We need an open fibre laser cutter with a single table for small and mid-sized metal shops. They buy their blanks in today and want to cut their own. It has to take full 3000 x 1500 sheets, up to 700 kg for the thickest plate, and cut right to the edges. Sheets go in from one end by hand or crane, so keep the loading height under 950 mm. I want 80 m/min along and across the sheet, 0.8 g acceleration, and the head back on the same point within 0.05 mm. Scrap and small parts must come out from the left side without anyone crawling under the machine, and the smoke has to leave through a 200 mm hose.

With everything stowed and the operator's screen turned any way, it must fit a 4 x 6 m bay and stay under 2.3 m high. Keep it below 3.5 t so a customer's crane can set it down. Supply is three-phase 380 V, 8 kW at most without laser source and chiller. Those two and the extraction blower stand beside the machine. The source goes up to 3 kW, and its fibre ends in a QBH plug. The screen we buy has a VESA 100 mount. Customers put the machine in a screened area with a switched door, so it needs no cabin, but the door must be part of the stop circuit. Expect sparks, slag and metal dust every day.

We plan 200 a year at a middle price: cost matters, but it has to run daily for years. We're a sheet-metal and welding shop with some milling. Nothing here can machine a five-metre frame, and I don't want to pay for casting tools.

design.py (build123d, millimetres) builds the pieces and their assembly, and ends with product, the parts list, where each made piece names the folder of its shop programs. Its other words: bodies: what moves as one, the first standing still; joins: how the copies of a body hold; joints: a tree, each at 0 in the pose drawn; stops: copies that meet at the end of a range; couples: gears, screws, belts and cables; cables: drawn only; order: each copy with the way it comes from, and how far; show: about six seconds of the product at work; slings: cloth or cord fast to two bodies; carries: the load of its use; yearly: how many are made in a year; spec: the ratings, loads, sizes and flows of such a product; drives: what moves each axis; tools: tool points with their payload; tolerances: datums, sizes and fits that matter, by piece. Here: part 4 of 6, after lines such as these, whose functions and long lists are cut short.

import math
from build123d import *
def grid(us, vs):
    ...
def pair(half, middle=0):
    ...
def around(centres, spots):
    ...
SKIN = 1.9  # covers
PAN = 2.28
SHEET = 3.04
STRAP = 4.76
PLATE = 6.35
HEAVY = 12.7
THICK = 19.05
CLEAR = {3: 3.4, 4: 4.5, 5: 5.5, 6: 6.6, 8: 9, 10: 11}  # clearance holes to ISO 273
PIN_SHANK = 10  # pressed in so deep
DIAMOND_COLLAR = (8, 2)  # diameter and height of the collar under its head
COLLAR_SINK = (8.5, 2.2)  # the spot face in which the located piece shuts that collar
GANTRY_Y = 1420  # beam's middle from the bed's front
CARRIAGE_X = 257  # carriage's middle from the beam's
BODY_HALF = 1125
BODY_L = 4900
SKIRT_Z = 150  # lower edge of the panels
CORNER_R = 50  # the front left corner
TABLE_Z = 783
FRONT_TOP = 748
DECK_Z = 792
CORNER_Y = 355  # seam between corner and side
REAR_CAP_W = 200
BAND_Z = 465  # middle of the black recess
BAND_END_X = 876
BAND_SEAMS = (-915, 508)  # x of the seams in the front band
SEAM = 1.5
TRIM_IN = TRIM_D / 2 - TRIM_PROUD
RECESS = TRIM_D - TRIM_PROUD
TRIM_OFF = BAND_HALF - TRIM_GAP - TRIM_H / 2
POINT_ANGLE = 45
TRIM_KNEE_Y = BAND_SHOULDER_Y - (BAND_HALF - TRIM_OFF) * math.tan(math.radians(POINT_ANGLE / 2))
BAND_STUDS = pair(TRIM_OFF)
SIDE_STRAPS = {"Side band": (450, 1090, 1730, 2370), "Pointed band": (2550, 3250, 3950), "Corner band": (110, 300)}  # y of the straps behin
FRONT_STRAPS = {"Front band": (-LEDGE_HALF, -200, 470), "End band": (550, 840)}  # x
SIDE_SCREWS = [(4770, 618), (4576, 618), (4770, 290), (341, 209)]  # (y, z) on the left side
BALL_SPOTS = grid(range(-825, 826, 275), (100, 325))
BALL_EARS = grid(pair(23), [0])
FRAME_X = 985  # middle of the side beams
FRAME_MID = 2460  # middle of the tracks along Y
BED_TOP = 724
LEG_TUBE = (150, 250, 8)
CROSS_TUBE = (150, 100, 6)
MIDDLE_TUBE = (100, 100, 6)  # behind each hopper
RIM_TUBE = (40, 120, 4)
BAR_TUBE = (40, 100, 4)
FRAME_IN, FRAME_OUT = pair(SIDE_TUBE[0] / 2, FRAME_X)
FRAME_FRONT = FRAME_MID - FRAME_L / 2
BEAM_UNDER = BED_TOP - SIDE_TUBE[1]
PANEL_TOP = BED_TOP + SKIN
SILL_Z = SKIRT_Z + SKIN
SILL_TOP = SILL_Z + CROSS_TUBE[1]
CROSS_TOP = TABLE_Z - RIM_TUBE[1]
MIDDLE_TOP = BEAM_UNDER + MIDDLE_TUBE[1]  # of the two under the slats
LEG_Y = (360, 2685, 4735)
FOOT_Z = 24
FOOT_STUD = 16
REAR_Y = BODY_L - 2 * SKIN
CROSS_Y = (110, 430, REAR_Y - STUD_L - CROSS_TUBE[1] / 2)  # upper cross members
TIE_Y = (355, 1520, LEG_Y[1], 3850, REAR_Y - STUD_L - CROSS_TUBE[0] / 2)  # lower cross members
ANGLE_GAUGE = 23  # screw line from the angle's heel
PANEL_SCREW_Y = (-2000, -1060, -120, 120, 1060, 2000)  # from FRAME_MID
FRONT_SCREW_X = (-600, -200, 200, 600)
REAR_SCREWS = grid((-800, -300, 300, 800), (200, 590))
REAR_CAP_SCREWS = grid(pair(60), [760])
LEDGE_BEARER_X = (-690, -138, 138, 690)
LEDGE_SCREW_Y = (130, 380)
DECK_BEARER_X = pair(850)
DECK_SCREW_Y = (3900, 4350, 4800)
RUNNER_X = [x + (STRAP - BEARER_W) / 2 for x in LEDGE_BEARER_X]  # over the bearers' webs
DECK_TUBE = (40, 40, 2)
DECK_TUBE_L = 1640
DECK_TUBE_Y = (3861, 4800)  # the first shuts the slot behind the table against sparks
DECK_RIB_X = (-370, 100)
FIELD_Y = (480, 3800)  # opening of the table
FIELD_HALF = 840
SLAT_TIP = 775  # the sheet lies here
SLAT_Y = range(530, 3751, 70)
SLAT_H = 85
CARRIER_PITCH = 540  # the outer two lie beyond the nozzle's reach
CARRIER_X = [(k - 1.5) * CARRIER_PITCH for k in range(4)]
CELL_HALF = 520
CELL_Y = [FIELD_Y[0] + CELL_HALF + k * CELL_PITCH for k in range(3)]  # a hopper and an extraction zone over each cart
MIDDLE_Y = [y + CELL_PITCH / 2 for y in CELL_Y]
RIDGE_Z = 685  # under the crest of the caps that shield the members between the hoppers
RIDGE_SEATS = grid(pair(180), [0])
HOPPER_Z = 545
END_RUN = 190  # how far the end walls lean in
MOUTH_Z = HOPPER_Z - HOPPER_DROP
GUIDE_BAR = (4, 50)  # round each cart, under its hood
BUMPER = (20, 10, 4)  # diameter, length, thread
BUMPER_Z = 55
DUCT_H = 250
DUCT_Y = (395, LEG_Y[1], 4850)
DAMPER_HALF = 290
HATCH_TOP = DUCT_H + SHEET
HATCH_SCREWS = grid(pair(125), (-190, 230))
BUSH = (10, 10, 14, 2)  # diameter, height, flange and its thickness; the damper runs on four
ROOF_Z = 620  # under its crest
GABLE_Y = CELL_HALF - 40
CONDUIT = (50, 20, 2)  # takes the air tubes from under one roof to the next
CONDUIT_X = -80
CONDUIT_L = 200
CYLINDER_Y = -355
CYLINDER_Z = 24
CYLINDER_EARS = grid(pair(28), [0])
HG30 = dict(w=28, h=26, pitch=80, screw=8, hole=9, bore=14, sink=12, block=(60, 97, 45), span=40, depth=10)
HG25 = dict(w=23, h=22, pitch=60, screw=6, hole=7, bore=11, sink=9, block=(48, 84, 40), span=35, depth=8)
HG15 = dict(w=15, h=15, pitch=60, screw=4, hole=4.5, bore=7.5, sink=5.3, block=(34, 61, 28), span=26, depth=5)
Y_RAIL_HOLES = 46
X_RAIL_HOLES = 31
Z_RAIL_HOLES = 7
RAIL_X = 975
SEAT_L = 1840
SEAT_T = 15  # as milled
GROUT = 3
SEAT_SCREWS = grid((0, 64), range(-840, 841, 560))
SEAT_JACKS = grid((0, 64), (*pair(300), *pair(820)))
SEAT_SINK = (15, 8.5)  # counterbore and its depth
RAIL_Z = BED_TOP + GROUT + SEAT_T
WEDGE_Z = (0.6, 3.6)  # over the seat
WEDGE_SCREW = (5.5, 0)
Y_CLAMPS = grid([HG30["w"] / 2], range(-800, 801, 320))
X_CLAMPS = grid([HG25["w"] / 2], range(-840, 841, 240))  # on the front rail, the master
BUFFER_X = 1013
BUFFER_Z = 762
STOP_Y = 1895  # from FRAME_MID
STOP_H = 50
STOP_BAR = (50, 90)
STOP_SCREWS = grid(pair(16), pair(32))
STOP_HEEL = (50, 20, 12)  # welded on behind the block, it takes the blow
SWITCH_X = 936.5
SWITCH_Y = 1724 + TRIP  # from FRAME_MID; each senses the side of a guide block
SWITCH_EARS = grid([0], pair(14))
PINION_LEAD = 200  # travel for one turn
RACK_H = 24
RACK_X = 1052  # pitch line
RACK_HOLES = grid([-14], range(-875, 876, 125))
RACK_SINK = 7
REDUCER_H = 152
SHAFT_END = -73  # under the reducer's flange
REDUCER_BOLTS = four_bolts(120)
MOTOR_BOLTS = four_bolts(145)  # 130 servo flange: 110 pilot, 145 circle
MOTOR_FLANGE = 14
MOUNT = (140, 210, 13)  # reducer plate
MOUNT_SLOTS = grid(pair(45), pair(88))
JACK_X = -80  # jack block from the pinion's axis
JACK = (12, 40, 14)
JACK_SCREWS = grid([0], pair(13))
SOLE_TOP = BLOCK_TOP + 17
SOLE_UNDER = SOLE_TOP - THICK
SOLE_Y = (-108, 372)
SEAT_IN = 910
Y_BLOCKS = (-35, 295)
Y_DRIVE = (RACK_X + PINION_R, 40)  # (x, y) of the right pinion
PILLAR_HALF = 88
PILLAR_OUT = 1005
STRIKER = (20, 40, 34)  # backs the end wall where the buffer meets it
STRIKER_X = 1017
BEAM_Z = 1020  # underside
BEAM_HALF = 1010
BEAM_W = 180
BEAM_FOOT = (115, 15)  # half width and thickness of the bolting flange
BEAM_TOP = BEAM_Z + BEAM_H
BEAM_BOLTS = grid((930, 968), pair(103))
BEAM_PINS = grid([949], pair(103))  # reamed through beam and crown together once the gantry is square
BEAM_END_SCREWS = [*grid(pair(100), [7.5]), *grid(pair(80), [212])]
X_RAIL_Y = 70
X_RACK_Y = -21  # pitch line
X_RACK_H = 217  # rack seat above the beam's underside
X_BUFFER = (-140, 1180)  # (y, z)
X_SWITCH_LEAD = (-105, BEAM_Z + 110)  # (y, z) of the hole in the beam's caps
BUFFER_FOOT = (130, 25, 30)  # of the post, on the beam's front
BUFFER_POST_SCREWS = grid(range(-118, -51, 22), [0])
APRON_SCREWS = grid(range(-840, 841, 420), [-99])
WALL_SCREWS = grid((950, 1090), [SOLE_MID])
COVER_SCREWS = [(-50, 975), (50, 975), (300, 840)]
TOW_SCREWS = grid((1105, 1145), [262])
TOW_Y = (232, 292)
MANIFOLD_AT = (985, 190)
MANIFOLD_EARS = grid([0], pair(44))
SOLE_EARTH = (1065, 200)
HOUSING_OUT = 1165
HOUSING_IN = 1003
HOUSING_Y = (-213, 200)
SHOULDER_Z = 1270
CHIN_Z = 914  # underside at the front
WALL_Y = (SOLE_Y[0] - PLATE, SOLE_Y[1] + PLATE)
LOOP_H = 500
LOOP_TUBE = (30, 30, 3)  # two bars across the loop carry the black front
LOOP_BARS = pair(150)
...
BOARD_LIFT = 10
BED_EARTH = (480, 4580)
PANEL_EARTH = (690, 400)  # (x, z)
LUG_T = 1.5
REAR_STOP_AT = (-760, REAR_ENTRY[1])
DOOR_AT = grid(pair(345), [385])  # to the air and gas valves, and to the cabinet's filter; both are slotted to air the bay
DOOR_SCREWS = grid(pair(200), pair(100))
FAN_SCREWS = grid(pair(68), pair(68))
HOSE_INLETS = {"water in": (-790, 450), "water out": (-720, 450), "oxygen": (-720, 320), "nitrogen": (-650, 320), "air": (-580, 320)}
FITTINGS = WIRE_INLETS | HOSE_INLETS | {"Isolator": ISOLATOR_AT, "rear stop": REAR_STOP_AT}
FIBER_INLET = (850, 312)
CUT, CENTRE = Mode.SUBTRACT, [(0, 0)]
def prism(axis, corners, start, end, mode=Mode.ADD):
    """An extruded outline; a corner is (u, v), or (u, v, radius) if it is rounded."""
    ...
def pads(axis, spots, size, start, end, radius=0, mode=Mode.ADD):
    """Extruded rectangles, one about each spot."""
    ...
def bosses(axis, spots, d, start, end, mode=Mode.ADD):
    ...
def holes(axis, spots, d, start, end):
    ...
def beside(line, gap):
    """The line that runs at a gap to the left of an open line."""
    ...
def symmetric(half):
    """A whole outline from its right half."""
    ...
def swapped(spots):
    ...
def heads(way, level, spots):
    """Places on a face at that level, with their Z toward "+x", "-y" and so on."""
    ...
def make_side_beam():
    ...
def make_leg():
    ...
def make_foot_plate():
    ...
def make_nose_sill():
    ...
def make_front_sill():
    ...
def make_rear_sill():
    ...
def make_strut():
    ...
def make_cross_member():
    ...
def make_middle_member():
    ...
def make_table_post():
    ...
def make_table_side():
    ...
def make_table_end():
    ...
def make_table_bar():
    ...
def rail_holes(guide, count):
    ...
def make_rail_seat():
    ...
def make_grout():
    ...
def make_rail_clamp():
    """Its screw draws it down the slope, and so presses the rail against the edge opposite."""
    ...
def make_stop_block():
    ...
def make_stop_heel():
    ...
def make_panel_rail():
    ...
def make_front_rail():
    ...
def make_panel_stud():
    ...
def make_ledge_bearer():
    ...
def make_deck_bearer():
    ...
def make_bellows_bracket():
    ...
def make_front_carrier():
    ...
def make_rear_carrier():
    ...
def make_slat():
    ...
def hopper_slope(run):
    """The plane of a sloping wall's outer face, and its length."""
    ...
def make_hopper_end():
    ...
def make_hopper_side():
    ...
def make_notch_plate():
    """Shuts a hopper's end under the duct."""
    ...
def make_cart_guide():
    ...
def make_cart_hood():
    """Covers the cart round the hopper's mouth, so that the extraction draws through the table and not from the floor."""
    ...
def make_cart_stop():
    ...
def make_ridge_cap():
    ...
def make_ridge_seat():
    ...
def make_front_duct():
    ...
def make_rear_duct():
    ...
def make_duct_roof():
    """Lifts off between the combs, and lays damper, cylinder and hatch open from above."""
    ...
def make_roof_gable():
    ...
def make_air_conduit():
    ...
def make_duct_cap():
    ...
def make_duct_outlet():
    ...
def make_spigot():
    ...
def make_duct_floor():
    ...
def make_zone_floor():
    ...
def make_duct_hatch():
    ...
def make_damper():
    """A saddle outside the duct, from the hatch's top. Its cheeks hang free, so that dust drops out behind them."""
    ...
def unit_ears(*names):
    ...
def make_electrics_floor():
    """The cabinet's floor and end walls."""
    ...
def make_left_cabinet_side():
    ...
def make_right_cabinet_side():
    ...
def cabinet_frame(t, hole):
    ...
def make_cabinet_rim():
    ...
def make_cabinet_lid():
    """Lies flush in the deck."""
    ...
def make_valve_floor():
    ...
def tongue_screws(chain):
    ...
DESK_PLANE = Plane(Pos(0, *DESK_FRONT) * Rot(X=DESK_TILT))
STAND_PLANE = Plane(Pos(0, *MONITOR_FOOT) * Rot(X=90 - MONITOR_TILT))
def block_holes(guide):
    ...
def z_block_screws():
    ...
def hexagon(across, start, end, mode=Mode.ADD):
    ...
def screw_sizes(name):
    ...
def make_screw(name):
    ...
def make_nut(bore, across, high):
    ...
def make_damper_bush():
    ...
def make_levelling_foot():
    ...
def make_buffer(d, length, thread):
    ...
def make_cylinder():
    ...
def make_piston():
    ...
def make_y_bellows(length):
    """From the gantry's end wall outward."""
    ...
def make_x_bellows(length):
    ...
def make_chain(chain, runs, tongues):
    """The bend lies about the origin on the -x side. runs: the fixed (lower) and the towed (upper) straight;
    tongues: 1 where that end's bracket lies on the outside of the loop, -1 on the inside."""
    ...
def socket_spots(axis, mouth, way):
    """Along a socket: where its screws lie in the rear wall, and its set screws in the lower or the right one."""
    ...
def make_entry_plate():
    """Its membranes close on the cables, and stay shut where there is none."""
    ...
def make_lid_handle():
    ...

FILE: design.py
def make_unit(name):
    """A cased unit on a foot with two ears; its sockets or ports lie in a strip on top."""
    wide, deep, high = UNITS[name][0]
    with BuildPart() as part:
        pads("z", CENTRE, (wide, deep), 0, high - 10, 4)
        pads("z", CENTRE, (wide - 14, deep - 20), high - 10, high, 2)
        pads("z", CENTRE, (30, deep + 4 * EAR), 0, 3, 4)
        holes("z", grid([0], pair(deep / 2 + EAR)), CLEAR[5], 0, 3)
        if name.endswith("drive") or name == "Computer":
            pads("z", grid([wide / 2], range(-60, 61, 12)), (12, 7), 0, high, mode=CUT)  # cooling fins
    return part.part


def make_din_rail():
    with BuildPart() as part:
        hat = symmetric([(17.5, 6.5), (13.5, 6.5), (13.5, 0)])
        prism("x", hat + beside(hat, -1)[::-1], *pair(DIN_L / 2))
        holes("z", DIN_SCREWS, CLEAR[5], 0, 1)
    return part.part


def make_module(name):
    wide, deep, high = MODULES[name][0]
    with BuildPart() as part:
        foot = [(17.5, 7.5), (17.5, 6.5), (16.9, 6.5), (17.5, 4), (deep / 2, 4)]
        prism("x", symmetric(foot + [(deep / 2, high - 18), (22, high - 18), (22, high)]), *pair(wide / 2))
    return part.part


def make_spacer():
    with BuildPart() as part:
        hexagon(5.5, 0, BOARD_LIFT)
        bosses("z", CENTRE, 3, -5, 0)
        holes("z", CENTRE, 3, 3, BOARD_LIFT)
    return part.part


# ---------------------------------------------------------------- where the copies stand

BED, GANTRY, CONSOLE, HALF_TURN = Location(), Pos(0, GANTRY_Y), Pos(*POST_AT), Rot(Z=180)
CARRIAGE = GANTRY * Pos(CARRIAGE_X, 0)
HEAD, SPINDLE = CARRIAGE * Pos(0, OPTIC_Y, NOZZLE_Z), CARRIAGE * Pos(0, SCREW_Y)
DESK, STAND = CONSOLE * DESK_PLANE.location, CONSOLE * STAND_PLANE.location
CORNER = Pos(CORNER_R - BODY_HALF, CORNER_R)


def within(frames, places):
    return [frame * place for frame in (frames if isinstance(frames, list) else [frames]) for place in places]


def level(z, spots):
    return [Pos(x, y, z) for x, y in spots]


def twins(x, y=0, z=0):
    """Right and left."""
    return [Pos(x, y, z), Pos(-x, y, z)]


def opposed(x, y=0, z=0):
    """Right, and left turned round."""
    return [Pos(x, y, z), Pos(-x, y, z) * HALF_TURN]

def flanks(half, spots):
    """Places on the right and left faces."""
    return heads("+x", half, spots) + heads("-x", -half, spots)


def aimed(origin, x_way, y_way):
    return Plane(origin, x_way, Vector(x_way).cross(Vector(y_way))).location


TRACKS = opposed(RAIL_X, FRAME_MID, RAIL_Z)
SEATS = within(TRACKS, level(-SEAT_T, grid([0], pair(SEAT_L / 2))))
X_TRACKS = [GANTRY * Pos(0, y, BEAM_TOP) * Rot(Z=90) for y in pair(X_RAIL_Y)]
Z_TRACKS = within(CARRIAGE, heads("-y", Z_BASE_Y, grid(pair(Z_RAIL_X), [Z_RAIL_Z])))
RACKS = within(SEATS, [Pos(RACK_X - RAIL_X, 0, SEAT_T)]) + [GANTRY * Pos(0, X_RACK_Y, BEAM_Z + X_RACK_H) * Rot(Z=90)]
DRIVES = within(GANTRY, opposed(*Y_DRIVE, SOLE_TOP + MOUNT[2])) + [CARRIAGE * Pos(*X_DRIVE, SADDLE_TOP + MOUNT[2]) * Rot(Z=90)]
MESHED = (1, 4, 5)
SHAFTS = [drive * Rot(Z=360 * (RACKS[k - 1].inverse() * drive).position.Y / PINION_LEAD) for drive, k in zip(DRIVES, MESHED)]
MOTORS = [Pos(drive.position + (0, 0, REDUCER_H)) for drive in DRIVES]
STOPS = [Pos(x, FRAME_MID - way * STOP_Y, BED_TOP) * Rot(Z=90 - 90 * way) for x in pair(BUFFER_X) for way in (1, -1)]
SWITCHES = (level(BED_TOP, grid(pair(SWITCH_X), pair(SWITCH_Y, FRAME_MID))) + within(GANTRY * Pos(0, 0, BEAM_Z), heads("-y", -BEAM_W / 2, X_SWITCHES))
            + within(CARRIAGE, heads("-y", Z_BASE_Y, Z_SWITCHES)))
MANIFOLDS = within(GANTRY, twins(*MANIFOLD_AT, SOLE_TOP)) + [CARRIAGE * Pos(*X_MANIFOLD, SADDLE_TOP) * Rot(Z=90)]
WALLS = [GANTRY * Pos(0, SOLE_Y[0]), GANTRY * Pos(0, SOLE_Y[1]) * HALF_TURN]
BRACKETS = level(BED_TOP, grid(pair(BELLOWS_X), (BELLOWS_Y[0] - BELLOWS_FOOT[1] / 2, BELLOWS_Y[1] + BELLOWS_FOOT[1] / 2)))
HATCHES, CARTS = level(SILL_TOP + HATCH_TOP, grid([0], CELL_Y)), level(0, grid([CART_X], CART_Y))
HOPPER_ENDS = within(level(HOPPER_Z, grid([0], CELL_Y)), [Pos(0, -CELL_HALF), Pos(0, CELL_HALF) * HALF_TURN])
RIDGES, ROOFS = level(RIDGE_Z, swapped(grid(MIDDLE_Y[:2], (-CARRIER_PITCH, 0, CARRIER_PITCH)))), level(ROOF_Z, grid([0], CELL_Y))
STRAPS = ([Pos(-BODY_HALF, y, BAND_Z) * Rot(Z=-90) for row in SIDE_STRAPS.values() for y in row]
          + [Pos(x, 0, BAND_Z) for row in FRONT_STRAPS.values() for x in row])
RISERS = within(CARRIAGE, twins(Z_RAIL_X, Z_PLATE_Y, sum(Z_BLOCKS) / 2))
ELBOW, SWIVEL_AT = Pos(*POST_AT, ARM_Z), Pos(*POST_AT, SWIVEL_Z[1])
ARM_SOCKET, FOOT_SOCKET, HEAD_SOCKET = socket_spots("x", ELBOW_X, 1), socket_spots("z", ELBOW_TOP - ARM_Z, -1), socket_spots("z", SWIVEL_Z[0] - SWIVEL_Z[1], 1)
REAR_CAPS, LOOPS = twins(BODY_HALF - REAR_CAP_W / 2, BODY_L), within(GANTRY, twins(CABLE_WELL[0], HOUSING_Y[0], CHIN_Z + LOOP_H / 2))
Y_LOOP, X_LOOP = Pos(Y_CHAIN_X, Y_LOOP_Y, Y_LOOP_Z) * Rot(Z=90), GANTRY * Pos(X_LOOP_X, X_CHAIN_Y, X_LOOP_Z)
Z_LOOP = CARRIAGE * aimed((0, Z_LOOP_Y, Z_LOOP_Z), (0, 0, -1), (1, 0, 0))
Y_RUNS, X_RUNS = (Y_ANCHOR - Y_LOOP_Y, GANTRY_Y + TOW_Y[0] - Y_LOOP_Y), (X_ANCHOR - X_LOOP_X, CARRIAGE_X + X_TOWED - X_LOOP_X)
Z_RUNS = (Z_LOOP_Z - Z_ANCHOR, Z_LOOP_Z - Z_TOWED)
GRIP_AT = Vector(*HANDLE_PATH[2]) + (Vector(*HANDLE_PATH[2]) - Vector(*HANDLE_PATH[1])).normalized() * HANDLE_D / 2
TRIM_X = TRIM_IN - BODY_HALF
DOORS = heads("+y", REAR_Y + SKIN, DOOR_AT)
LIDS = within(GANTRY, heads("+x", HOUSING_OUT, [RIGHT_LID_AT]) + heads("-x", -HOUSING_OUT, [LEFT_LID_AT]))
BUFFER_POSTS = [GANTRY * Pos(side * BEAM_HALF, -BEAM_W / 2, X_BUFFER[1]) * Rot(Y=90 - 90 * side) for side in (1, -1)]
EARTHS = [Pos(*BED_EARTH, CABINET_Z), *heads("-y", REAR_Y, [PANEL_EARTH]), GANTRY * Pos(*SOLE_EARTH, SOLE_TOP), CARRIAGE * Pos(*SADDLE_EARTH, SADDLE_TOP) * Rot(Z=90),
          *within(CARRIAGE, heads("-y", Z_PLATE_FACE, [SLIDE_EARTH]))]

PLACES = {
    "Front bellows": within(within(GANTRY, twins(BELLOWS_X, WALL_Y[0])), [HALF_TURN]),
    "Rear bellows": within(GANTRY, twins(BELLOWS_X, WALL_Y[1])),
    "Left bellows": [GANTRY * Pos(-BEAM_HALF, 0)],
    "Right bellows": [CARRIAGE * Pos(CHEEK_OUT, 0)],
    "Cable drag chain Y": [Y_LOOP],
    "Cable drag chain X": [X_LOOP],
    "Cable drag chain Z": [Z_LOOP],
    "Foot plate": level(FOOT_Z, grid(pair(FRAME_X), LEG_Y)),
    "Levelling foot": level(0, grid(pair(FRAME_X), LEG_Y)),
    "Foot nut": heads("-z", FOOT_Z, grid(pair(FRAME_X), LEG_Y)),
    "Leg": level(FOOT_Z + THICK, grid(pair(FRAME_X), LEG_Y)),
    "Nose sill": twins(FRAME_X, FRAME_FRONT, (SILL_Z + SILL_TOP) / 2),
    "Front sill": twins(FRAME_X, LEG_Y[0] + LEG_TUBE[1] / 2, (SILL_Z + SILL_TOP) / 2),
    "Rear sill": twins(FRAME_X, LEG_Y[1] + LEG_TUBE[1] / 2, (SILL_Z + SILL_TOP) / 2),
    "Strut": level(SILL_TOP, grid(pair(FRAME_X), TIE_Y[1::2])),
    "Side beam": opposed(FRAME_X, FRAME_MID, (BED_TOP + BEAM_UNDER) / 2),
    "Cross member": level((SILL_Z + SILL_TOP) / 2, grid([-FRAME_IN], TIE_Y)) + within(level(CROSS_TOP - CROSS_TUBE[0] / 2, grid([-FRAME_IN], CROSS_Y)), [Rot(X=90)]),
    "Middle member": [Pos(-FRAME_IN, y, top - MIDDLE_TUBE[1] / 2) for y, top in zip(MIDDLE_Y, (MIDDLE_TOP, MIDDLE_TOP, CROSS_TOP))],
    "Table post": level(MIDDLE_TOP, swapped(grid(MIDDLE_Y[:2], pair(FIELD_HALF + RIM_TUBE[0] / 2)))),
    "Ridge seat": within(within(RIDGES, level(0, RIDGE_SEATS)), [Rot(Z=90)]),
    "Ridge cap": within(RIDGES, [Rot(Z=90)]),
    "Table side": twins(FIELD_HALF + RIM_TUBE[0] / 2, FIELD_Y[0], CROSS_TOP + RIM_TUBE[1] / 2),
    "Table end": [Pos(FIELD_HALF, FIELD_Y[1] + RIM_TUBE[0] / 2, CROSS_TOP + RIM_TUBE[1] / 2) * Rot(Z=90)],
    "Table bar": [Pos(FIELD_HALF + RIM_TUBE[0], FIELD_Y[0] - BAR_TUBE[0] / 2, CROSS_TOP + BAR_TUBE[1] / 2) * Rot(Z=90)],
    "Front carrier": level(MIDDLE_TOP, grid(CARRIER_X, FIELD_Y[:1])),
    "Rear carrier": level(MIDDLE_TOP, grid(CARRIER_X, MIDDLE_Y[1:2])),
    "Slat": level(SLAT_TIP - SLAT_H, grid([0], SLAT_Y)),
    **dict.fromkeys(("Rail seat", "Grout"), SEATS),
    "Rail clamp": within(SEATS, level(SEAT_T, Y_CLAMPS)) + within(X_TRACKS[0], level(0, X_CLAMPS)),
    "Stop block": STOPS,
    "Stop heel": within(STOPS, [Pos(0, -(STOP_BAR[1] + STOP_HEEL[1]) / 2)]),
    "Panel rail": [aimed((side * FRAME_OUT, FRAME_MID, z), (side, 0, 0), (0, 0, up)) for side in (1, -1) for z, up in ((BED_TOP, -1), (SILL_Z, 1))],
    "Front rail": [aimed((0, FRAME_FRONT, z), (0, -1, 0), (0, 0, up)) for z, up in ((FRONT_TOP - SKIN, -1), (SILL_Z, 1))],
    "Panel stud": heads("-x", SKIN - BODY_HALF, SIDE_SCREWS) + heads("+y", REAR_Y, REAR_SCREWS),
    "Ledge bearer": level(CROSS_TOP, grid(LEDGE_BEARER_X, LEDGE_SCREW_Y[:1])),
    "Deck bearer": level(CROSS_TOP, grid(DECK_BEARER_X, DECK_SCREW_Y[:1])),
    "Bellows bracket": BRACKETS,
    "Hopper end": HOPPER_ENDS,
    "Notch plate": within(HOPPER_ENDS, [hopper_slope(END_RUN)[0].location]),
    "Cart hood": level(MOUTH_Z, grid([0], CELL_Y)),
    "Cart guide": level(MOUTH_Z - PAN - GUIDE_BAR[1] / 2, grid([0], CART_Y)),
    "Cart stop": level(BUMPER_Z, grid([FRAME_IN - BAR_TUBE[1] / 2], CART_Y)),
    "Cart bumper": heads("-x", FRAME_IN - BAR_TUBE[1], grid(CART_Y, [BUMPER_Z])),
    "Hopper side": within(level(HOPPER_Z, grid([0], CELL_Y)), within(opposed(FRAME_IN), [Rot(Z=90)])),
    "Front duct": [Pos(0, DUCT_Y[0], SILL_TOP)],
    "Rear duct": [Pos(0, DUCT_Y[1], SILL_TOP)],
    "Duct roof": ROOFS,
    "Roof gable": within(ROOFS, level(0, grid([0], pair(GABLE_Y)))),
    "Air conduit": [Pos(CONDUIT_X, y - CONDUIT_L / 2, SILL_TOP + DUCT_H + CONDUIT[1] / 2) for y in MIDDLE_Y],
    "Duct cap": [Pos(0, DUCT_Y[0] - SHEET, SILL_TOP + DUCT_H / 2)],
    "Duct outlet": [Pos(0, DUCT_Y[2], SILL_TOP + DUCT_H / 2)],
    "Spigot": [Pos(0, DUCT_Y[2] + SHEET, SILL_TOP + DUCT_H / 2)],
    "Duct floor": [Pos(0, sum(TIE_Y[3:]) / 2, SILL_TOP)],
    "Zone floor": [Pos(0, (a + b) / 2, SILL_TOP) for a, b in zip(TIE_Y, TIE_Y[1:4])],
    **dict.fromkeys(("Duct hatch", "Damper"), HATCHES),
    **dict.fromkeys(("Damper cylinder", "Damper piston"), within(HATCHES, [Pos(0, CYLINDER_Y)])),
    "Damper bush": within(HATCHES, level(0, HATCH_SCREWS)),
    "Electrics floor": [Pos(0, 0, CABINET_Z)],
    "Left cabinet side": [Pos(CABINET_X[0], 0)],
    "Right cabinet side": [Pos(CABINET_X[1] - SHEET, 0)],
    "Cabinet rim": level(CABINET_TOP - STRAP, [CABINET_AT]),
    "Cabinet gasket": level(CABINET_TOP, [CABINET_AT]),
    "Cabinet lid": level(DECK_Z, [CABINET_AT]),
    "Lid handle": level(DECK_Z, around([CABINET_AT], LID_HANDLES)),
    "Entry plate": within(heads("-z", CABINET_Z - SHEET, [LOOM_ENTRY, BAY_ENTRY]), [Rot(Z=90)]) + heads("+y", CABINET_Y[1], [REAR_ENTRY]),
    "Valve floor": [Pos(0, 0, BAY_Z)],
    **{name: level(UNIT_Z[name], spots) for name, (_, spots) in UNITS.items()},
    "DIN rail": level(CABINET_Z, [DIN_AT]),
    **{name: [Pos(x, DIN_AT[1], CABINET_Z)] for name, (_, x) in MODULES.items()},
    "Board spacer": level(CABINET_Z, around([BOARD_AT], BOARD_HOLES)),
    "Terminal board": level(CABINET_Z + BOARD_LIFT, [BOARD_AT]),
    **{piece: heads("+y", REAR_Y + SKIN, map(FITTINGS.get, names)) for piece, names in (
        ("Isolator", ["Isolator"]), ("Cable gland", ["mains", "source"]), ("Guard socket", ["guard"]), ("Network socket", ["network"]), ("Hose union", HOSE_INLETS))},
    "Fiber gland": heads("+y", REAR_Y + SKIN, [FIBER_INLET]),
    "Fiber gland nut": heads("-y", REAR_Y, [FIBER_INLET]),
    "Service panel": DOORS,
    "Filter fan": heads("-z", CABINET_Z - SHEET, [FAN_IN]) + heads("-x", CABINET_X[0], [FAN_OUT]),
    "Earth lug": EARTHS,
    "Port grommet": heads("+x", BODY_HALF, [CABLE_PORT]),
    "Well grommet": within(GANTRY, twins(*CABLE_WELL, SHOULDER_Z + SKIN)),
    "Beam grommet": within(GANTRY, flanks(BEAM_HALF + PLATE, [X_SWITCH_LEAD])),
    "Post grommet": within(CARRIAGE, heads("+y", Z_CHAIN_BACK, [(0, POST_WINDOW_Z)])),
    "Desk grommet": [DESK * Pos(0, DESK_HOLE[0])],
    "Stand grommet": within(STAND, heads("-z", -SKIN, [(0, STAND_HOLES[0])])),
    "Panel nut": heads("-y", REAR_Y, FITTINGS.values()) + within(DESK, heads("-z", -SKIN, [*START_AT, STOP_AT])),
    **dict.fromkeys(("Left rear panel", "Upper strip", "Lower strip"), [Pos(-BODY_HALF, FRAME_MID)]),
    **dict.fromkeys(("Right front panel", "Right rear panel"), [Pos(BODY_HALF, FRAME_MID)]),
    **dict.fromkeys(("Upper corner", "Lower corner"), [CORNER]),
    "Corner band": [CORNER * Pos(0, 0, BAND_Z)],
    "Corner trim": [CORNER * Pos(0, 0, z) for z in pair(TRIM_OFF, BAND_Z)],
    "Side trim": [aimed((TRIM_X, CORNER_Y, BAND_Z + up * TRIM_OFF), (0, 1, 0), (-up, 0, 0)) for up in (-1, 1)],
    "Point trim": [aimed((TRIM_X, TRIM_KNEE_Y, BAND_Z + up * TRIM_OFF), (0, 1, 0), (-up, 0, 0)) * Rot(Y=POINT_ANGLE) for up in (-1, 1)],
    "Front trim": [Pos(CORNER_Y - BODY_HALF, TRIM_IN, z) for z in pair(TRIM_OFF, BAND_Z)],
    "Side band": [Pos(RECESS - BODY_HALF, FRAME_MID, BAND_Z) * Rot(Z=-90)],
    "Pointed band": [Pos(RECESS - BODY_HALF, FRAME_MID)],
    "Front band": [Pos(BAND_SEAMS[0] + SEAM, RECESS, BAND_Z)],
    "End band": [Pos(BAND_SEAMS[1], RECESS, BAND_Z)],
    "Band strap": STRAPS,
    "Band stud": within(STRAPS, heads("+y", RECESS, grid([0], BAND_STUDS))),
    "Band nut": within(STRAPS, heads("+y", RECESS + 2 * SKIN, grid([0], BAND_STUDS))),
    "Reveal": [Pos(BAND_END_X, 0, BAND_Z)],
    "Front panel": [BED],
    "Left cap": [Pos(-BODY_HALF, 0, TABLE_Z)],
    "Right cap": [Pos(BODY_HALF, 0, TABLE_Z)],
    "Rear panel": [Pos(0, REAR_Y)],
    "Rear cap": REAR_CAPS,
    "Outer cap cheek": twins(BODY_HALF - SKIN / 2, BODY_L),
    "Inner cap cheek": twins(BODY_HALF - REAR_CAP_W + SKIN / 2, BODY_L),
    "Ledge": [Pos(0, 0, TABLE_Z)],
    "Ledge runner": level(TABLE_Z, grid(RUNNER_X, [0])),
    "Ball unit": level(TABLE_Z, BALL_SPOTS),
    "Deck": [Pos(0, FIELD_Y[1], DECK_Z)],
    "Deck stiffener": level(DECK_Z - SHEET - DECK_TUBE[1] / 2, grid([-DECK_TUBE_L / 2], DECK_TUBE_Y)),
    "Deck rib": level(DECK_Z - SHEET - DECK_TUBE[1] / 2, grid(DECK_RIB_X, [DECK_TUBE_Y[0] + DECK_TUBE[0] / 2])),
    "Trough arm": [Pos(0, y + step) for y in TROUGH_Y for step in TROUGH_ARMS] + [Pos(0, PUMP_AT[1])],
    "Trough": level(TROUGH_Z, grid([Y_CHAIN_X], TROUGH_Y)),
    "Trough cover": [BED],
    "Pump tray": level(TROUGH_Z, [PUMP_AT]),
    **dict.fromkeys(("Cart pan", "Cart lug", "Yoke", "Handle"), CARTS),
    "Cart runner": within(CARTS, level(CART_Z[0] - CART_TUBE[1] / 2, grid(CART_TUBE[:1], pair(CART_HALF - CART_TUBE[0] / 2)))),
    "Cart end": within(CARTS, level(CART_Z[0] - CART_TUBE[1] / 2, grid(pair((CART_L - CART_TUBE[0]) / 2, CART_L / 2), [-CART_HALF]))),
    "Grip": within(CARTS, [Pos(GRIP_AT.X, 0, GRIP_AT.Y)]),
    "Grip plug": within(within(CARTS, [Pos(GRIP_AT.X, 0, GRIP_AT.Y)]), heads("+y", GRIP_L / 2, CENTRE) + heads("-y", -GRIP_L / 2, CENTRE)),
    **dict.fromkeys(("Castor fork", "Castor wheel"), within(CARTS, level(0, CASTORS))),
    "Console pad": [Pos(FRAME_OUT, POST_AT[1], ARM_Z)],
    "Console boss": heads("+x", BODY_HALF - SKIN, around([(POST_AT[1], ARM_Z)], ARM_BOLTS)),
    "Arm flange": [Pos(BODY_HALF, POST_AT[1], ARM_Z)],
    "Console arm": [Pos(BODY_HALF + HEAVY, POST_AT[1], ARM_Z)],
    "Elbow": [ELBOW],
    "Console post": [Pos(*POST_AT, ELBOW_TOP - SOCKET_L)],
    **dict.fromkeys(("Swivel sleeve", "Swivel head"), [SWIVEL_AT]),
    **dict.fromkeys(("Cradle", "Desk"), [CONSOLE]),
    **dict.fromkeys(("Monitor stand", "Monitor", "Screen"), [STAND]),
    "Console rib": within(DESK, level(-SKIN, DESK_RIBS)) + within(within(STAND, twins(CRADLE_HALF - SHEET / 2, sum(STAND_SPAN) / 2, -SKIN)), [Rot(Z=90)]),
    "Keyboard": [DESK * Pos(*KEYBOARD_AT)],
    "Mouse": [DESK * Pos(*MOUSE_AT)],
    "Desk rim": [DESK * Pos(0, 0, DESK_RIM / 2)],
    "USB extender": [STAND * Pos(*HUB_AT)],
    "Start button": within(DESK, level(0, START_AT)),
    "Stop button": [DESK * Pos(*STOP_AT), *heads("+y", REAR_Y + SKIN, [REAR_STOP_AT])],
    "Y rail": TRACKS,
    "Y block": within(GANTRY, level(RAIL_Z, grid((RAIL_X, -RAIL_X), Y_BLOCKS))),
    "X rail": X_TRACKS,
    "X block": within(within(CARRIAGE, level(BEAM_TOP, X_BLOCKS)), [Rot(Z=90)]),
    "Z rail": Z_TRACKS,
    "Z block": within(CARRIAGE, heads("-y", Z_BASE_Y, grid(pair(Z_RAIL_X), Z_BLOCKS))),
    "Rack": RACKS,
    **dict.fromkeys(("Reducer plate", "Reducer case", "Reducer input"), DRIVES),
    **dict.fromkeys(("Reducer output", "Key", "Pinion"), SHAFTS),
    "Pinion washer": within(DRIVES, [Pos(0, 0, SHAFT_END - 1 - SHEET)]),
    "Jack block": within(DRIVES, [Pos(JACK_X, 0, -MOUNT[2])]),
    **dict.fromkeys(("Y motor", "Y rotor"), MOTORS[:2]),
    **dict.fromkeys(("X motor", "X rotor"), MOTORS[2:]),
    "Buffer": within(STOPS, heads("+y", STOP_BAR[1] / 2, [(0, BUFFER_Z - BED_TOP)])) + within(BUFFER_POSTS, heads("-x", -BUFFER_POST_L, [(X_BUFFER[0] + BEAM_W / 2, 0)])),
    "Buffer post": BUFFER_POSTS,
    "Limit switch": SWITCHES,
    "Oil manifold": MANIFOLDS,
    **dict.fromkeys(("Right sole", "Left sole", "Tow bracket", "Right housing", "Left housing", "Right plinth", "Left plinth"), [GANTRY]),
    **dict.fromkeys(("Right pinion guard", "Left pinion guard", "Spark apron"), [GANTRY]),
    "Striker": within(GANTRY, level(SOLE_UNDER, grid((STRIKER_X, -STRIKER_X), (SOLE_Y[0] + STRIKER[1] / 2, SOLE_Y[1] - STRIKER[1] / 2)))),
    "Seat web": within(GANTRY, twins(SEAT_IN + HEAVY / 2)),
    "Seat rib": within(within(GANTRY, twins((SEAT_IN + HEAVY + PILLAR_OUT) / 2)), level(SOLE_TOP, grid([0], pair(PILLAR_HALF - HEAVY / 2)))),
    "Seat crown": within(GANTRY, opposed(RAIL_X, 0, BEAM_Z)),
    **dict.fromkeys(("Right end wall", "Left end wall"), WALLS),
    "Beam": [GANTRY * Pos(0, 0, BEAM_Z)],
    "Beam pin": within(GANTRY, level(BEAM_Z - 15, symmetric(BEAM_PINS))),
    "Wall cleat": [place * Rot(Z=turn) for (x, z), turn in zip(CLEAT_SCREWS, (0, 180)) for place in within(GANTRY, opposed(x, SOLE_Y[0] + STRAP / 2, z))],
    "Beam cap": within(GANTRY, twins(BEAM_HALF + PLATE / 2)),
    "Tray arm": within(GANTRY, twins(TRAY_ARM_X[1])),
    "Chain tray": [GANTRY * Pos(0, 0, SHOULDER_Z)],
    "Glide channel": [GANTRY * Pos(0, X_CHAIN_Y, GLIDE_Z)],
    "Housing frame": within(GANTRY, twins(HOUSING_IN + SKIN / 2)),
    "Housing back": within(GANTRY, twins(CABLE_WELL[0])),
    **dict.fromkeys(("Loop", "Housing front"), LOOPS),
    "Loop bar": within(LOOPS, [Pos(0, -LOOP_TUBE[0] / 2, z) for z in LOOP_BARS]),
    "Loop strap": within(LOOPS, [Pos(0, 0, z) for z in LOOP_BARS]),
    "Housing lid": LIDS,
    "Lid strap": within(LIDS, opposed(0, 0, -SKIN)),
    "Visor": within(GANTRY, twins(BELLOWS_X, WALL_Y[0] - BELLOWS_FRAME)),
    "Visor cheek": within(within(GANTRY, twins(BELLOWS_X, WALL_Y[0] - BELLOWS_FRAME)), twins(BELLOWS_HALF + 1 - SKIN / 2)),
    "Wiper": within(WALLS, twins(WIPER_SCREW[0], -PLATE, WIPER_SCREW[1])),
    "Saddle": [CARRIAGE * Pos(0, 0, SADDLE_Z)],
    **dict.fromkeys(("Z base", "Z plate", "Chain mast", "Mast block", "Chain post", "Box shell", "Box back", "Shroud", "Shield", "Shield chin"), [CARRIAGE]),
    "Gusset": within(CARRIAGE, twins(GUSSET_X, SADDLE_Y[0], SADDLE_TOP)),
    "Riser": RISERS,
    "Saddle pin": within(CARRIAGE, heads("-y", SADDLE_Y[0] + 16, Z_BASE_PINS)),
    "Riser pin": within(RISERS, heads("+y", -PIN_SHANK, RISER_PINS[:1])),
    "Head pin": within(HEAD, heads("-y", HEAD_OFF + PIN_SHANK, HEAD_PINS[:1])),
    "Diamond pin": within(within(RISERS, heads("+y", 0, RISER_PINS[1:])) + within(HEAD, heads("-y", HEAD_OFF, HEAD_PINS[1:])),
                          level(DIAMOND_COLLAR[1] - PIN_SHANK - COLLAR_SINK[1], CENTRE)),
    "Thrust block": [SPINDLE * Pos(0, 0, THRUST_Z)],
    **dict.fromkeys(("Bearing cap", "Bearing spacer", "Ball screw"), [SPINDLE * Pos(0, 0, THRUST_Z + NIP)]),
    **dict.fromkeys(("Thrust bearing outer", "Thrust bearing inner"), [SPINDLE * Pos(0, 0, THRUST_Z + NIP - k * BEARING_W) for k in (2, 1)]),
    **dict.fromkeys(("Tail bearing outer", "Tail bearing inner"), [SPINDLE * Pos(0, 0, TAIL_Z - BEARING_W)]),
    "Tail block": [SPINDLE * Pos(0, 0, TAIL_Z)],
    "Lock nut": [SPINDLE * Pos(0, 0, THRUST_Z + NIP + SPACER[2])],
    "Coupling": [SPINDLE * Pos(0, 0, THRUST_Z + 18)],
    **dict.fromkeys(("Motor shelf", "Z motor", "Z rotor"), [SPINDLE * Pos(0, 0, Z_MOTOR_Z)]),
    **dict.fromkeys(("Nut block", "Ball nut"), [SPINDLE * Pos(0, 0, NUT_Z)]),
    "Z stop": within(SPINDLE, heads("+z", TAIL_Z, BEARING_EARS) + heads("-z", THRUST_Z - THRUST_H, BEARING_EARS)),
    **dict.fromkeys(("Head body", "Lock ring", "Ceramic ring", "Nozzle"), [HEAD]),
    "Lens cell": [HEAD * Pos(0, 0, CELL_Z)],
    "Lens": [HEAD * Pos(0, 0, z) for z in (CELL_Z + 4, COLLIMATOR_Z)],
    "Window drawer": [HEAD * Pos(0, 0, z) for z in DRAWER_Z],
    "Fiber plug": [HEAD * Pos(0, 0, HEAD_H + QBH_H)],
    "Carriage cheek": within(CARRIAGE, twins(SADDLE_HALF + SHEET / 2)),
    "Box side": [CARRIAGE * Pos(BOX_HALF, 0)],
    "Box lid": [CARRIAGE * Pos(-BOX_HALF, 0)],
    "Chain hood": [CARRIAGE * Pos(-BOX_HALF, X_CHAIN_Y, BOX_TOP)],
    "Shroud top": [CARRIAGE * Pos(0, 0, SHROUD_Z[1])],
    "Shield cheek": within(CARRIAGE, twins(SHIELD_HALF - SKIN / 2)),
    "Shield strap": [CARRIAGE * Pos(0, SHROUD_Y, z) for z in SHIELD_STRAPS],
    "Shield pane": [CARRIAGE * Pos(0, SHIELD_Y)],
}


def chain_screws(loop, chain, runs, tongues):
    ends = [heads("-z" if side * tongue > 0 else "+z", side * (chain[2] + tongue * (chain[1] / 2 - TONGUE_T)), grid([run + TONGUE_L / 2], tongue_screws(chain)))
            for run, tongue, side in zip(runs, tongues, (-1, 1))]
    return within(loop, ends[0] + ends[1])


# Screws on the gantry, the carriage, the slide, the dampers and the carts are set with medium thread locker.
SCREWS = {
    "Y rail screw": ("ISO4762 M8x25", within(TRACKS, level(HG30["h"] - HG30["sink"], rail_holes(HG30, Y_RAIL_HOLES)))),
    "X rail screw": ("ISO4762 M6x25", within(X_TRACKS, level(HG25["h"] - HG25["sink"], rail_holes(HG25, X_RAIL_HOLES)))),
    "Z rail screw": ("ISO4762 M4x20", within(Z_TRACKS, level(HG15["h"] - HG15["sink"], rail_holes(HG15, Z_RAIL_HOLES)))),
    "Y rack screw": ("ISO4762 M6x30", within(RACKS[:4], level(RACK_H - RACK_SINK, RACK_HOLES))),
    "X rack screw": ("ISO4762 M6x30", within(RACKS[4], level(RACK_H - RACK_SINK, RACK_HOLES))),
    "Seat screw": ("ISO4762 M8x20", within(SEATS, level(SEAT_T - SEAT_SINK[1], SEAT_SCREWS))),
    "Seat set screw": ("ISO4026 M8x16", within(SEATS, level(16 - GROUT, SEAT_JACKS))),
    "Clamp screw": ("ISO7380 M4x10", within(PLACES["Rail clamp"], level(WEDGE_Z[1], [WEDGE_SCREW]))),
    "Stop screw": ("ISO4762 M8x60", within(STOPS, level(STOP_H, STOP_SCREWS))),
    "Switch screw": ("ISO4762 M4x12", within(SWITCHES, level(4, SWITCH_EARS))),
    "Hatch screw": ("ISO4762 M6x20", within(HATCHES, level(BUSH[1], HATCH_SCREWS))),
    "Cylinder screw": ("ISO4762 M5x10", within(PLACES["Damper cylinder"], level(4, CYLINDER_EARS))),
    "Piston screw": ("ISO4762 M6x12", within(HATCHES, heads("+y", SKIN - DAMPER_HALF, [(0, CYLINDER_Z)]))),
    "Unit screw": ("ISO4762 M5x10", [place for name in UNITS for place in level(UNIT_Z[name] + 3, unit_ears(name))]),
    "DIN screw": ("ISO4762 M5x8", level(CABINET_Z + 1, around([DIN_AT], DIN_SCREWS))),
    "Cabinet screw": ("ISO7380 M5x12", within(PLACES["Cabinet lid"], level(0, CABINET_SCREWS))),
    "Lid handle screw": ("ISO7380 M5x12", within(PLACES["Lid handle"], heads("-z", -SHEET, LID_HANDLE_FEET))),
    "Earth screw": ("ISO4762 M5x8", within(EARTHS, level(LUG_T, CENTRE))),
    "Service screw": ("ISO7380 M4x6", within(DOORS, level(SKIN, DOOR_SCREWS))),
    "Board screw": ("ISO4762 M3x6", within(PLACES["Terminal board"], level(BOARD[2], BOARD_HOLES))),
    "Fan screw": ("ISO7380 M4x10", within(PLACES["Filter fan"], level(6, FAN_SCREWS))),
    "Side panel screw": ("ISO7380 M5x8", [place for way, z in (("+z", PANEL_TOP), ("-z", SKIRT_Z))
                                           for place in heads(way, z, around([(0, FRAME_MID)], grid(pair(FRAME_OUT + ANGLE_GAUGE), PANEL_SCREW_Y)))]),

    "Front panel screw": ("ISO7380 M5x8", [place for way, z in (("+z", FRONT_TOP), ("-z", SKIRT_Z)) for place in heads(way, z, grid(FRONT_SCREW_X, [FRAME_FRONT - ANGLE_GAUGE]))]),
    "Stud screw": ("ISO7380 M5x10", within(PLACES["Panel stud"], level(SKIN, CENTRE))),
    "Rear cap screw": ("ISO7380 M4x6", within(REAR_CAPS, heads("+y", 0, REAR_CAP_SCREWS))),
    "Ledge screw": ("ISO10642 M5x12", level(TABLE_Z, grid(LEDGE_BEARER_X, LEDGE_SCREW_Y))),
    "Ball unit screw": ("ISO7380 M4x8", level(TABLE_Z + 2, around(BALL_SPOTS, BALL_EARS))),
    "Deck screw": ("ISO7380 M5x10", level(DECK_Z, grid(DECK_BEARER_X, DECK_SCREW_Y))),
    "Trough screw": ("ISO7380 M5x8", within(PLACES["Trough arm"], level(TROUGH_Z + PAN, grid(pair(TROUGH_GAUGE, Y_CHAIN_X), [0])))),
    "Trough cover screw": ("ISO7380 M5x8", heads("+x", Y_CHAIN_X + TROUGH_HALF + PAN, CANOPY_HEM) + heads("+x", BODY_HALF + PAN, CANOPY_HEAD)),
    "Castor screw": ("ISO4762 M5x8", within(PLACES["Castor fork"], heads("-z", CART_Z[0] - 3, CASTOR_EARS))),
    "Pivot bolt": ("ISO4762 M8x20", within(CARTS, heads("+y", YOKE_HALF, [PIVOT]) + heads("-y", -YOKE_HALF, [PIVOT]))),
    "Arm bolt": ("ISO4762 M10x30", within(PLACES["Console boss"], level(SKIN + HEAVY, CENTRE))),
    "Socket screw": ("ISO7380 M6x16", within(ELBOW, heads("+y", SLEEVE / 2, ARM_SOCKET + FOOT_SOCKET)) + within(SWIVEL_AT, heads("+y", SLEEVE / 2, HEAD_SOCKET))),
    "Socket set screw": ("ISO4026 M6x8", within(ELBOW, heads("-z", -SLEEVE / 2, ARM_SOCKET) + heads("+x", SLEEVE / 2, FOOT_SOCKET))
                         + within(SWIVEL_AT, heads("+x", SLEEVE / 2, HEAD_SOCKET))),
    "Extender screw": ("ISO7380 M4x8", within(PLACES["USB extender"], heads("+x", HUB[0] / 2 + SKIN, HUB_SCREWS))),
    "Swivel screw": ("ISO7380 M6x20", within(CONSOLE, heads("-z", SWIVEL_Z[2], SWIVEL_BOLTS))),
    "Monitor screw": ("ISO7380 M4x10", within(STAND, heads("-z", -SKIN, VESA))),
    "Y block screw": ("ISO4762 M8x25", within(PLACES["Y block"], level(SOLE_TOP - RAIL_Z, block_holes(HG30)))),
    "X block screw": ("ISO4762 M6x20", within(PLACES["X block"], level(SADDLE_TOP - SADDLE_SINK - BEAM_TOP, block_holes(HG25)))),
    "Z block screw": ("ISO4762 M4x35", within(PLACES["Z block"], level(Z_BASE_Y - Z_PLATE_FACE - Z_BLOCK_SINK, block_holes(HG15)))),
    "Wall screw": ("ISO10642 M5x16", within(WALLS, heads("-y", -PLATE, symmetric(WALL_SCREWS)))),
    "Beam bolt": ("ISO4762 M10x30", within(GANTRY, level(BEAM_Z + BEAM_FOOT[1], symmetric(BEAM_BOLTS)))),
    "Apron screw": ("ISO7380 M5x12", within(GANTRY, heads("-z", BEAM_Z - SKIN, APRON_SCREWS))),
    "Buffer post screw": ("ISO4762 M6x35", within(BUFFER_POSTS, heads("-y", -BUFFER_FOOT[1], BUFFER_POST_SCREWS))),
    "Beam cap screw": ("ISO7380 M5x16", within(PLACES["Beam"], flanks(BEAM_HALF + PLATE, BEAM_END_SCREWS))),
    "Reducer screw": ("ISO4762 M8x25", within(DRIVES, heads("-z", -MOUNT[2], REDUCER_BOLTS))),
    "Pinion screw": ("ISO7380 M8x20", within(PLACES["Pinion washer"], heads("-z", 0, CENTRE))),
    "Mount screw": ("ISO4762 M8x30", within(DRIVES, level(0, MOUNT_SLOTS))),
    "Jack block screw": ("ISO4762 M5x20", within(PLACES["Jack block"], level(JACK[2], JACK_SCREWS))),
    "Jack screw": ("ISO4762 M6x25", within(PLACES["Jack block"], heads("-x", -JACK[0] / 2, [(0, MOUNT[2] / 2)]))),
    "Motor screw": ("ISO4762 M8x30", within(MOTORS, level(MOTOR_FLANGE, MOTOR_BOLTS))),
    "Manifold screw": ("ISO4762 M5x20", within(MANIFOLDS, level(14, MANIFOLD_EARS))),
    "Tow screw": ("ISO4762 M8x20", within(GANTRY, level(SOLE_TOP + STRAP, TOW_SCREWS))),
    "Plinth screw": ("ISO7380 M5x10", within(GANTRY, flanks(SKIN - SEAT_IN, COVER_SCREWS))),
    "Housing screw": ("ISO7380 M5x10", within(GANTRY, flanks(HOUSING_OUT, HOUSING_SCREWS))),
    "Cleat screw": ("ISO7380 M4x12", within(WALLS[0], heads("-y", -PLATE, symmetric(CLEAT_SCREWS)))),
    "Loop screw": ("ISO7380 M4x10", within(PLACES["Loop strap"], heads("+y", STRAP, LOOP_SCREWS))),
    "Lid screw": ("ISO7380 M4x8", within(LIDS, level(0, grid(pair(LID_GAUGE), LID_ROWS)))),
    "Guard screw": ("ISO7380 M5x8", within(GANTRY, flanks(HOUSING_OUT, GUARD_SCREWS))),
    "Tray arm screw": ("ISO4762 M6x16", within(GANTRY, heads("+y", BEAM_W / 2 + STRAP, grid(TRAY_ARM_X, TRAY_ARM_Z)))),
    "Tray screw": ("ISO7380 M4x10", within(GANTRY, heads("-z", SHOULDER_Z - STRAP, TRAY_SCREWS))),
    "Tray end screw": ("ISO7380 M4x6", within(GANTRY, level(SHOULDER_Z + SKIN, TRAY_END_SCREWS))),
    "Visor screw": ("ISO7380 M5x12", within(PLACES["Visor"], heads("-y", -SKIN, BELLOWS_TOWED)) + within(PLACES["Rear bellows"], heads("+y", BELLOWS_FRAME, BELLOWS_TOWED))
                    + within(PLACES["Wiper"], heads("-y", -STRAP, WIPER_HOLES))),
    "Y bellows screw": ("ISO7380 M4x8", within(BRACKETS, level(PLATE + BELLOWS_FRAME, BELLOWS_FIXED))),
    "X bellows screw": ("ISO7380 M4x10", within(GANTRY, flanks(BELLOWS_FRAME - BEAM_HALF, X_BELLOWS_EARS)) + within(CARRIAGE, flanks(CHEEK_OUT + BELLOWS_FRAME, X_BELLOWS_EARS))),
    "Y chain screw": ("ISO4762 M5x12", chain_screws(Y_LOOP, Y_CHAIN, Y_RUNS, Y_TONGUES)),
    "X chain screw": ("ISO4762 M5x12", chain_screws(X_LOOP, X_CHAIN, X_RUNS, X_TONGUES)),
    "Z chain screw": ("ISO4762 M5x12", chain_screws(Z_LOOP, Z_CHAIN, Z_RUNS, Z_TONGUES)),
    "Z base bolt": ("ISO4762 M8x35", within(CARRIAGE, heads("-y", Z_BASE_Y, Z_BASE_BOLTS))),
    "Gusset screw": ("ISO4762 M6x30", within(CARRIAGE, heads("-z", SADDLE_Z, grid(pair(GUSSET_X), GUSSET_FEET)) + heads("-y", Z_BASE_Y, grid(pair(GUSSET_X), GUSSET_BACKS)))),
    "Bearing block screw": ("ISO4762 M6x25", within(CARRIAGE, heads("+y", SADDLE_Y[0] - SADDLE_SINK, z_block_screws()))),
    "Bearing cap screw": ("ISO7380 M4x10", within(SPINDLE, level(THRUST_Z + NIP + SHEET, BEARING_EARS))),
    "Z motor screw": ("ISO4762 M5x20", within(SPINDLE, level(Z_MOTOR_Z + 8, Z_MOTOR_BOLTS))),
    "Ball nut screw": ("ISO4762 M5x20", within(SPINDLE, level(NUT_Z + 10, NUT_BOLTS))),
    "Nut block screw": ("ISO4762 M5x20", within(CARRIAGE, heads("-y", Z_PLATE_FACE + 6, around([(0, NUT_Z)], NUT_BLOCK_SCREWS)))),
    "Head screw": ("ISO4762 M5x20", within(HEAD, heads("-y", HEAD_OFF - 8, HEAD_LUGS))),
    "Mast screw": ("ISO4762 M5x40", within(CARRIAGE, heads("-y", Z_CHAIN_FRONT, MAST_SCREWS))),
    "Post screw": ("ISO4762 M6x16", within(CARRIAGE, heads("+y", Z_CHAIN_BACK, POST_SCREWS))),
    "Cheek screw": ("ISO7380 M5x12", within(CARRIAGE, flanks(CHEEK_OUT, CHEEK_SCREWS))),
    "Box screw": ("ISO7380 M4x8", within(CARRIAGE, flanks(BOX_HALF, BOX_SCREWS + LID_SCREWS))),
    "Back screw": ("ISO7380 M4x6", within(CARRIAGE, level(BOX_TOP, BACK_SCREWS))),
    "Shroud screw": ("ISO7380 M4x8", within(CARRIAGE, flanks(BOX_HALF, SHROUD_SCREWS))),
    "Shield screw": ("ISO7380 M4x8", within(CARRIAGE, heads("+y", SHROUD_Y + SKIN, grid(SHIELD_SCREW_X, SHIELD_STRAPS)))),
}
PLACES |= {name: places for name, (_, places) in SCREWS.items()}
PLACES["Pivot nut"] = within(PLACES["Pivot bolt"], heads("-z", -2 * STRAP - 1.3, CENTRE))

# Self-clinching nuts, by their screws: the thickness from head to nut for each equal share of these; 0 where a share goes into a tapped hole
GRIPS = {
    "Hatch": [BUSH[1] + 2 * SHEET], "Cylinder": [4 + SHEET], "Unit": [3 + SHEET] * 8 + [3 + PAN], "DIN": [1 + SHEET], "Earth": [LUG_T + SHEET, LUG_T + SKIN, 0, 0, 0],
    "Fan": [6 + SHEET], "Service": [2 * SKIN], "Rear cap": [2 * SKIN], "Ledge": [2 * STRAP], "Deck": [2 * SHEET], "Castor": [3 + PAN],
    "Swivel": [SWIVEL_Z[3] - SWIVEL_Z[2] + SHEET], "Guard": [SKIN + SHEET], "Tray": [STRAP + SKIN], "Tray end": [2 * SKIN], "Trough cover": [2 * PAN, PAN + SKIN],
    "X bellows": [0, BELLOWS_FRAME + SHEET], "Box": [SKIN + SHEET], "Shroud": [SKIN + SHEET], "Back": [2 * SKIN],
    "Y chain": [TONGUE_T + PAN, TONGUE_T + STRAP], "X chain": [TONGUE_T + PAN, TONGUE_T + STRAP], "Z chain": [TONGUE_T + STRAP, TONGUE_T + SHEET],
}


def nut_places(screws, grips):
    return [screw * Pos(0, 0, -grip) * Rot(X=180) for k, screw in enumerate(screws) if (grip := grips[k * len(grips) // len(screws)])]


CLINCH_NUTS = {f"{name} nut": screw_sizes(SCREWS[f"{name} screw"][0])[0] for name in GRIPS}
PLACES |= {f"{name} nut": nut_places(PLACES[f"{name} screw"], grips) for name, grips in GRIPS.items()}


def placed(name, piece=None):
    piece = piece or make_screw(SCREWS[name][0])
    return [place * piece for place in PLACES[name]]


if __name__ == "__main__":
    assembly = Compound(children=[
        *placed("Front bellows", make_y_bellows(FRONT_BELLOWS_L)),  # Front bellows
        *placed("Rear bellows", make_y_bellows(REAR_BELLOWS_L)),  # Rear bellows
        *placed("Left bellows", make_x_bellows(BEAM_HALF - CHEEK_OUT + CARRIAGE_X)),  # Left bellows
        *placed("Right bellows", make_x_bellows(BEAM_HALF - CHEEK_OUT - CARRIAGE_X)),  # Right bellows
        *placed("Cable drag chain Y", make_chain(Y_CHAIN, Y_RUNS, Y_TONGUES)),  # Cable drag chain Y
        *placed("Cable drag chain X", make_chain(X_CHAIN, X_RUNS, X_TONGUES)),  # Cable drag chain X
        *placed("Cable drag chain Z", make_chain(Z_CHAIN, Z_RUNS, Z_TONGUES)),  # Cable drag chain Z
        *placed("Foot plate", make_foot_plate()),  # Foot plate
        *placed("Levelling foot", make_levelling_foot()),  # Levelling foot
        *placed("Foot nut", make_nut(FOOT_STUD, 24, 8)),  # Foot nut
        *placed("Leg", make_leg()),  # Leg
        *placed("Nose sill", make_nose_sill()),  # Nose sill
        *placed("Front sill", make_front_sill()),  # Front sill
        *placed("Rear sill", make_rear_sill()),  # Rear sill
        *placed("Strut", make_strut()),  # Strut
        *placed("Side beam", make_side_beam()),  # Side beam
        *placed("Cross member", make_cross_member()),  # Cross member
        *placed("Middle member", make_middle_member()),  # Middle member
        *placed("Table post", make_table_post()),  # Table post
        *placed("Ridge seat", make_ridge_seat()),  # Ridge seat
        *placed("Ridge cap", make_ridge_cap()),  # Ridge cap
        *placed("Table side", make_table_side()),  # Table side
        *placed("Table end", make_table_end()),  # Table end
        *placed("Table bar", make_table_bar()),  # Table bar
        *placed("Front carrier", make_front_carrier()),  # Front carrier
        *placed("Rear carrier", make_rear_carrier()),  # Rear carrier
        *placed("Slat", make_slat()),  # Slat
        *placed("Rail seat", make_rail_seat()),  # Rail seat
        *placed("Grout", make_grout()),  # Grout
        *placed("Rail clamp", make_rail_clamp()),  # Rail clamp
        *placed("Stop block", make_stop_block()),  # Stop block
        *placed("Stop heel", make_stop_heel()),  # Stop heel
        *placed("Panel rail", make_panel_rail()),  # Panel rail
        *placed("Front rail", make_front_rail()),  # Front rail
        *placed("Panel stud", make_panel_stud()),  # Panel stud
        *placed("Ledge bearer", make_ledge_bearer()),  # Ledge bearer
        *placed("Deck bearer", make_deck_bearer()),  # Deck bearer
        *placed("Bellows bracket", make_bellows_bracket()),  # Bellows bracket
        *placed("Hopper end", make_hopper_end()),  # Hopper end
        *placed("Hopper side", make_hopper_side()),  # Hopper side
        *placed("Notch plate", make_notch_plate()),  # Notch plate
        *placed("Cart hood", make_cart_hood()),  # Cart hood
        *placed("Cart guide", make_cart_guide()),  # Cart guide
        *placed("Cart stop", make_cart_stop()),  # Cart stop
        *placed("Cart bumper", make_buffer(*BUMPER)),  # Cart bumper
        *placed("Front duct", make_front_duct()),  # Front duct
        *placed("Rear duct", make_rear_duct()),  # Rear duct
        *placed("Duct roof", make_duct_roof()),  # Duct roof
        *placed("Roof gable", make_roof_gable()),  # Roof gable
        *placed("Air conduit", make_air_conduit()),  # Air conduit
        *placed("Duct cap", make_duct_cap()),  # Duct cap
        *placed("Duct outlet", make_duct_outlet()),  # Duct outlet
        *placed("Spigot", make_spigot()),  # Spigot
        *placed("Duct floor", make_duct_floor()),  # Duct floor
        *placed("Zone floor", make_zone_floor()),  # Zone floor
        *placed("Duct hatch", make_duct_hatch()),  # Duct hatch
        *placed("Damper", make_damper()),  # Damper
        *placed("Damper cylinder", make_cylinder()),  # Damper cylinder
        *placed("Damper piston", make_piston()),  # Damper piston
        *placed("Damper bush", make_damper_bush()),  # Damper bush
        *placed("Electrics floor", make_electrics_floor()),  # Electrics floor
        *placed("Left cabinet side", make_left_cabinet_side()),  # Left cabinet side
        *placed("Right cabinet side", make_right_cabinet_side()),  # Right cabinet side
        *placed("Cabinet rim", make_cabinet_rim()),  # Cabinet rim
        *placed("Cabinet gasket", cabinet_frame(GASKET, CLEAR[5])),  # Cabinet gasket
        *placed("Cabinet lid", make_cabinet_lid()),  # Cabinet lid
        *placed("Lid handle", make_lid_handle()),  # Lid handle
        *placed("Entry plate", make_entry_plate()),  # Entry plate
        *placed("Valve floor", make_valve_floor()),  # Valve floor
        *placed("Servo drive", make_unit("Servo drive")),  # Servo drive
        *placed("Z servo drive", make_unit("Z servo drive")),  # Z servo drive
        *placed("Computer", make_unit("Computer")),  # Computer
        *placed("Height controller", make_unit("Height controller")),  # Height controller
        *placed("Gas valves", make_unit("Gas valves")),  # Gas valves
        *placed("Air valves", make_unit("Air valves")),  # Air valves
        *placed("Oil pump", make_unit("Oil pump")),  # Oil pump
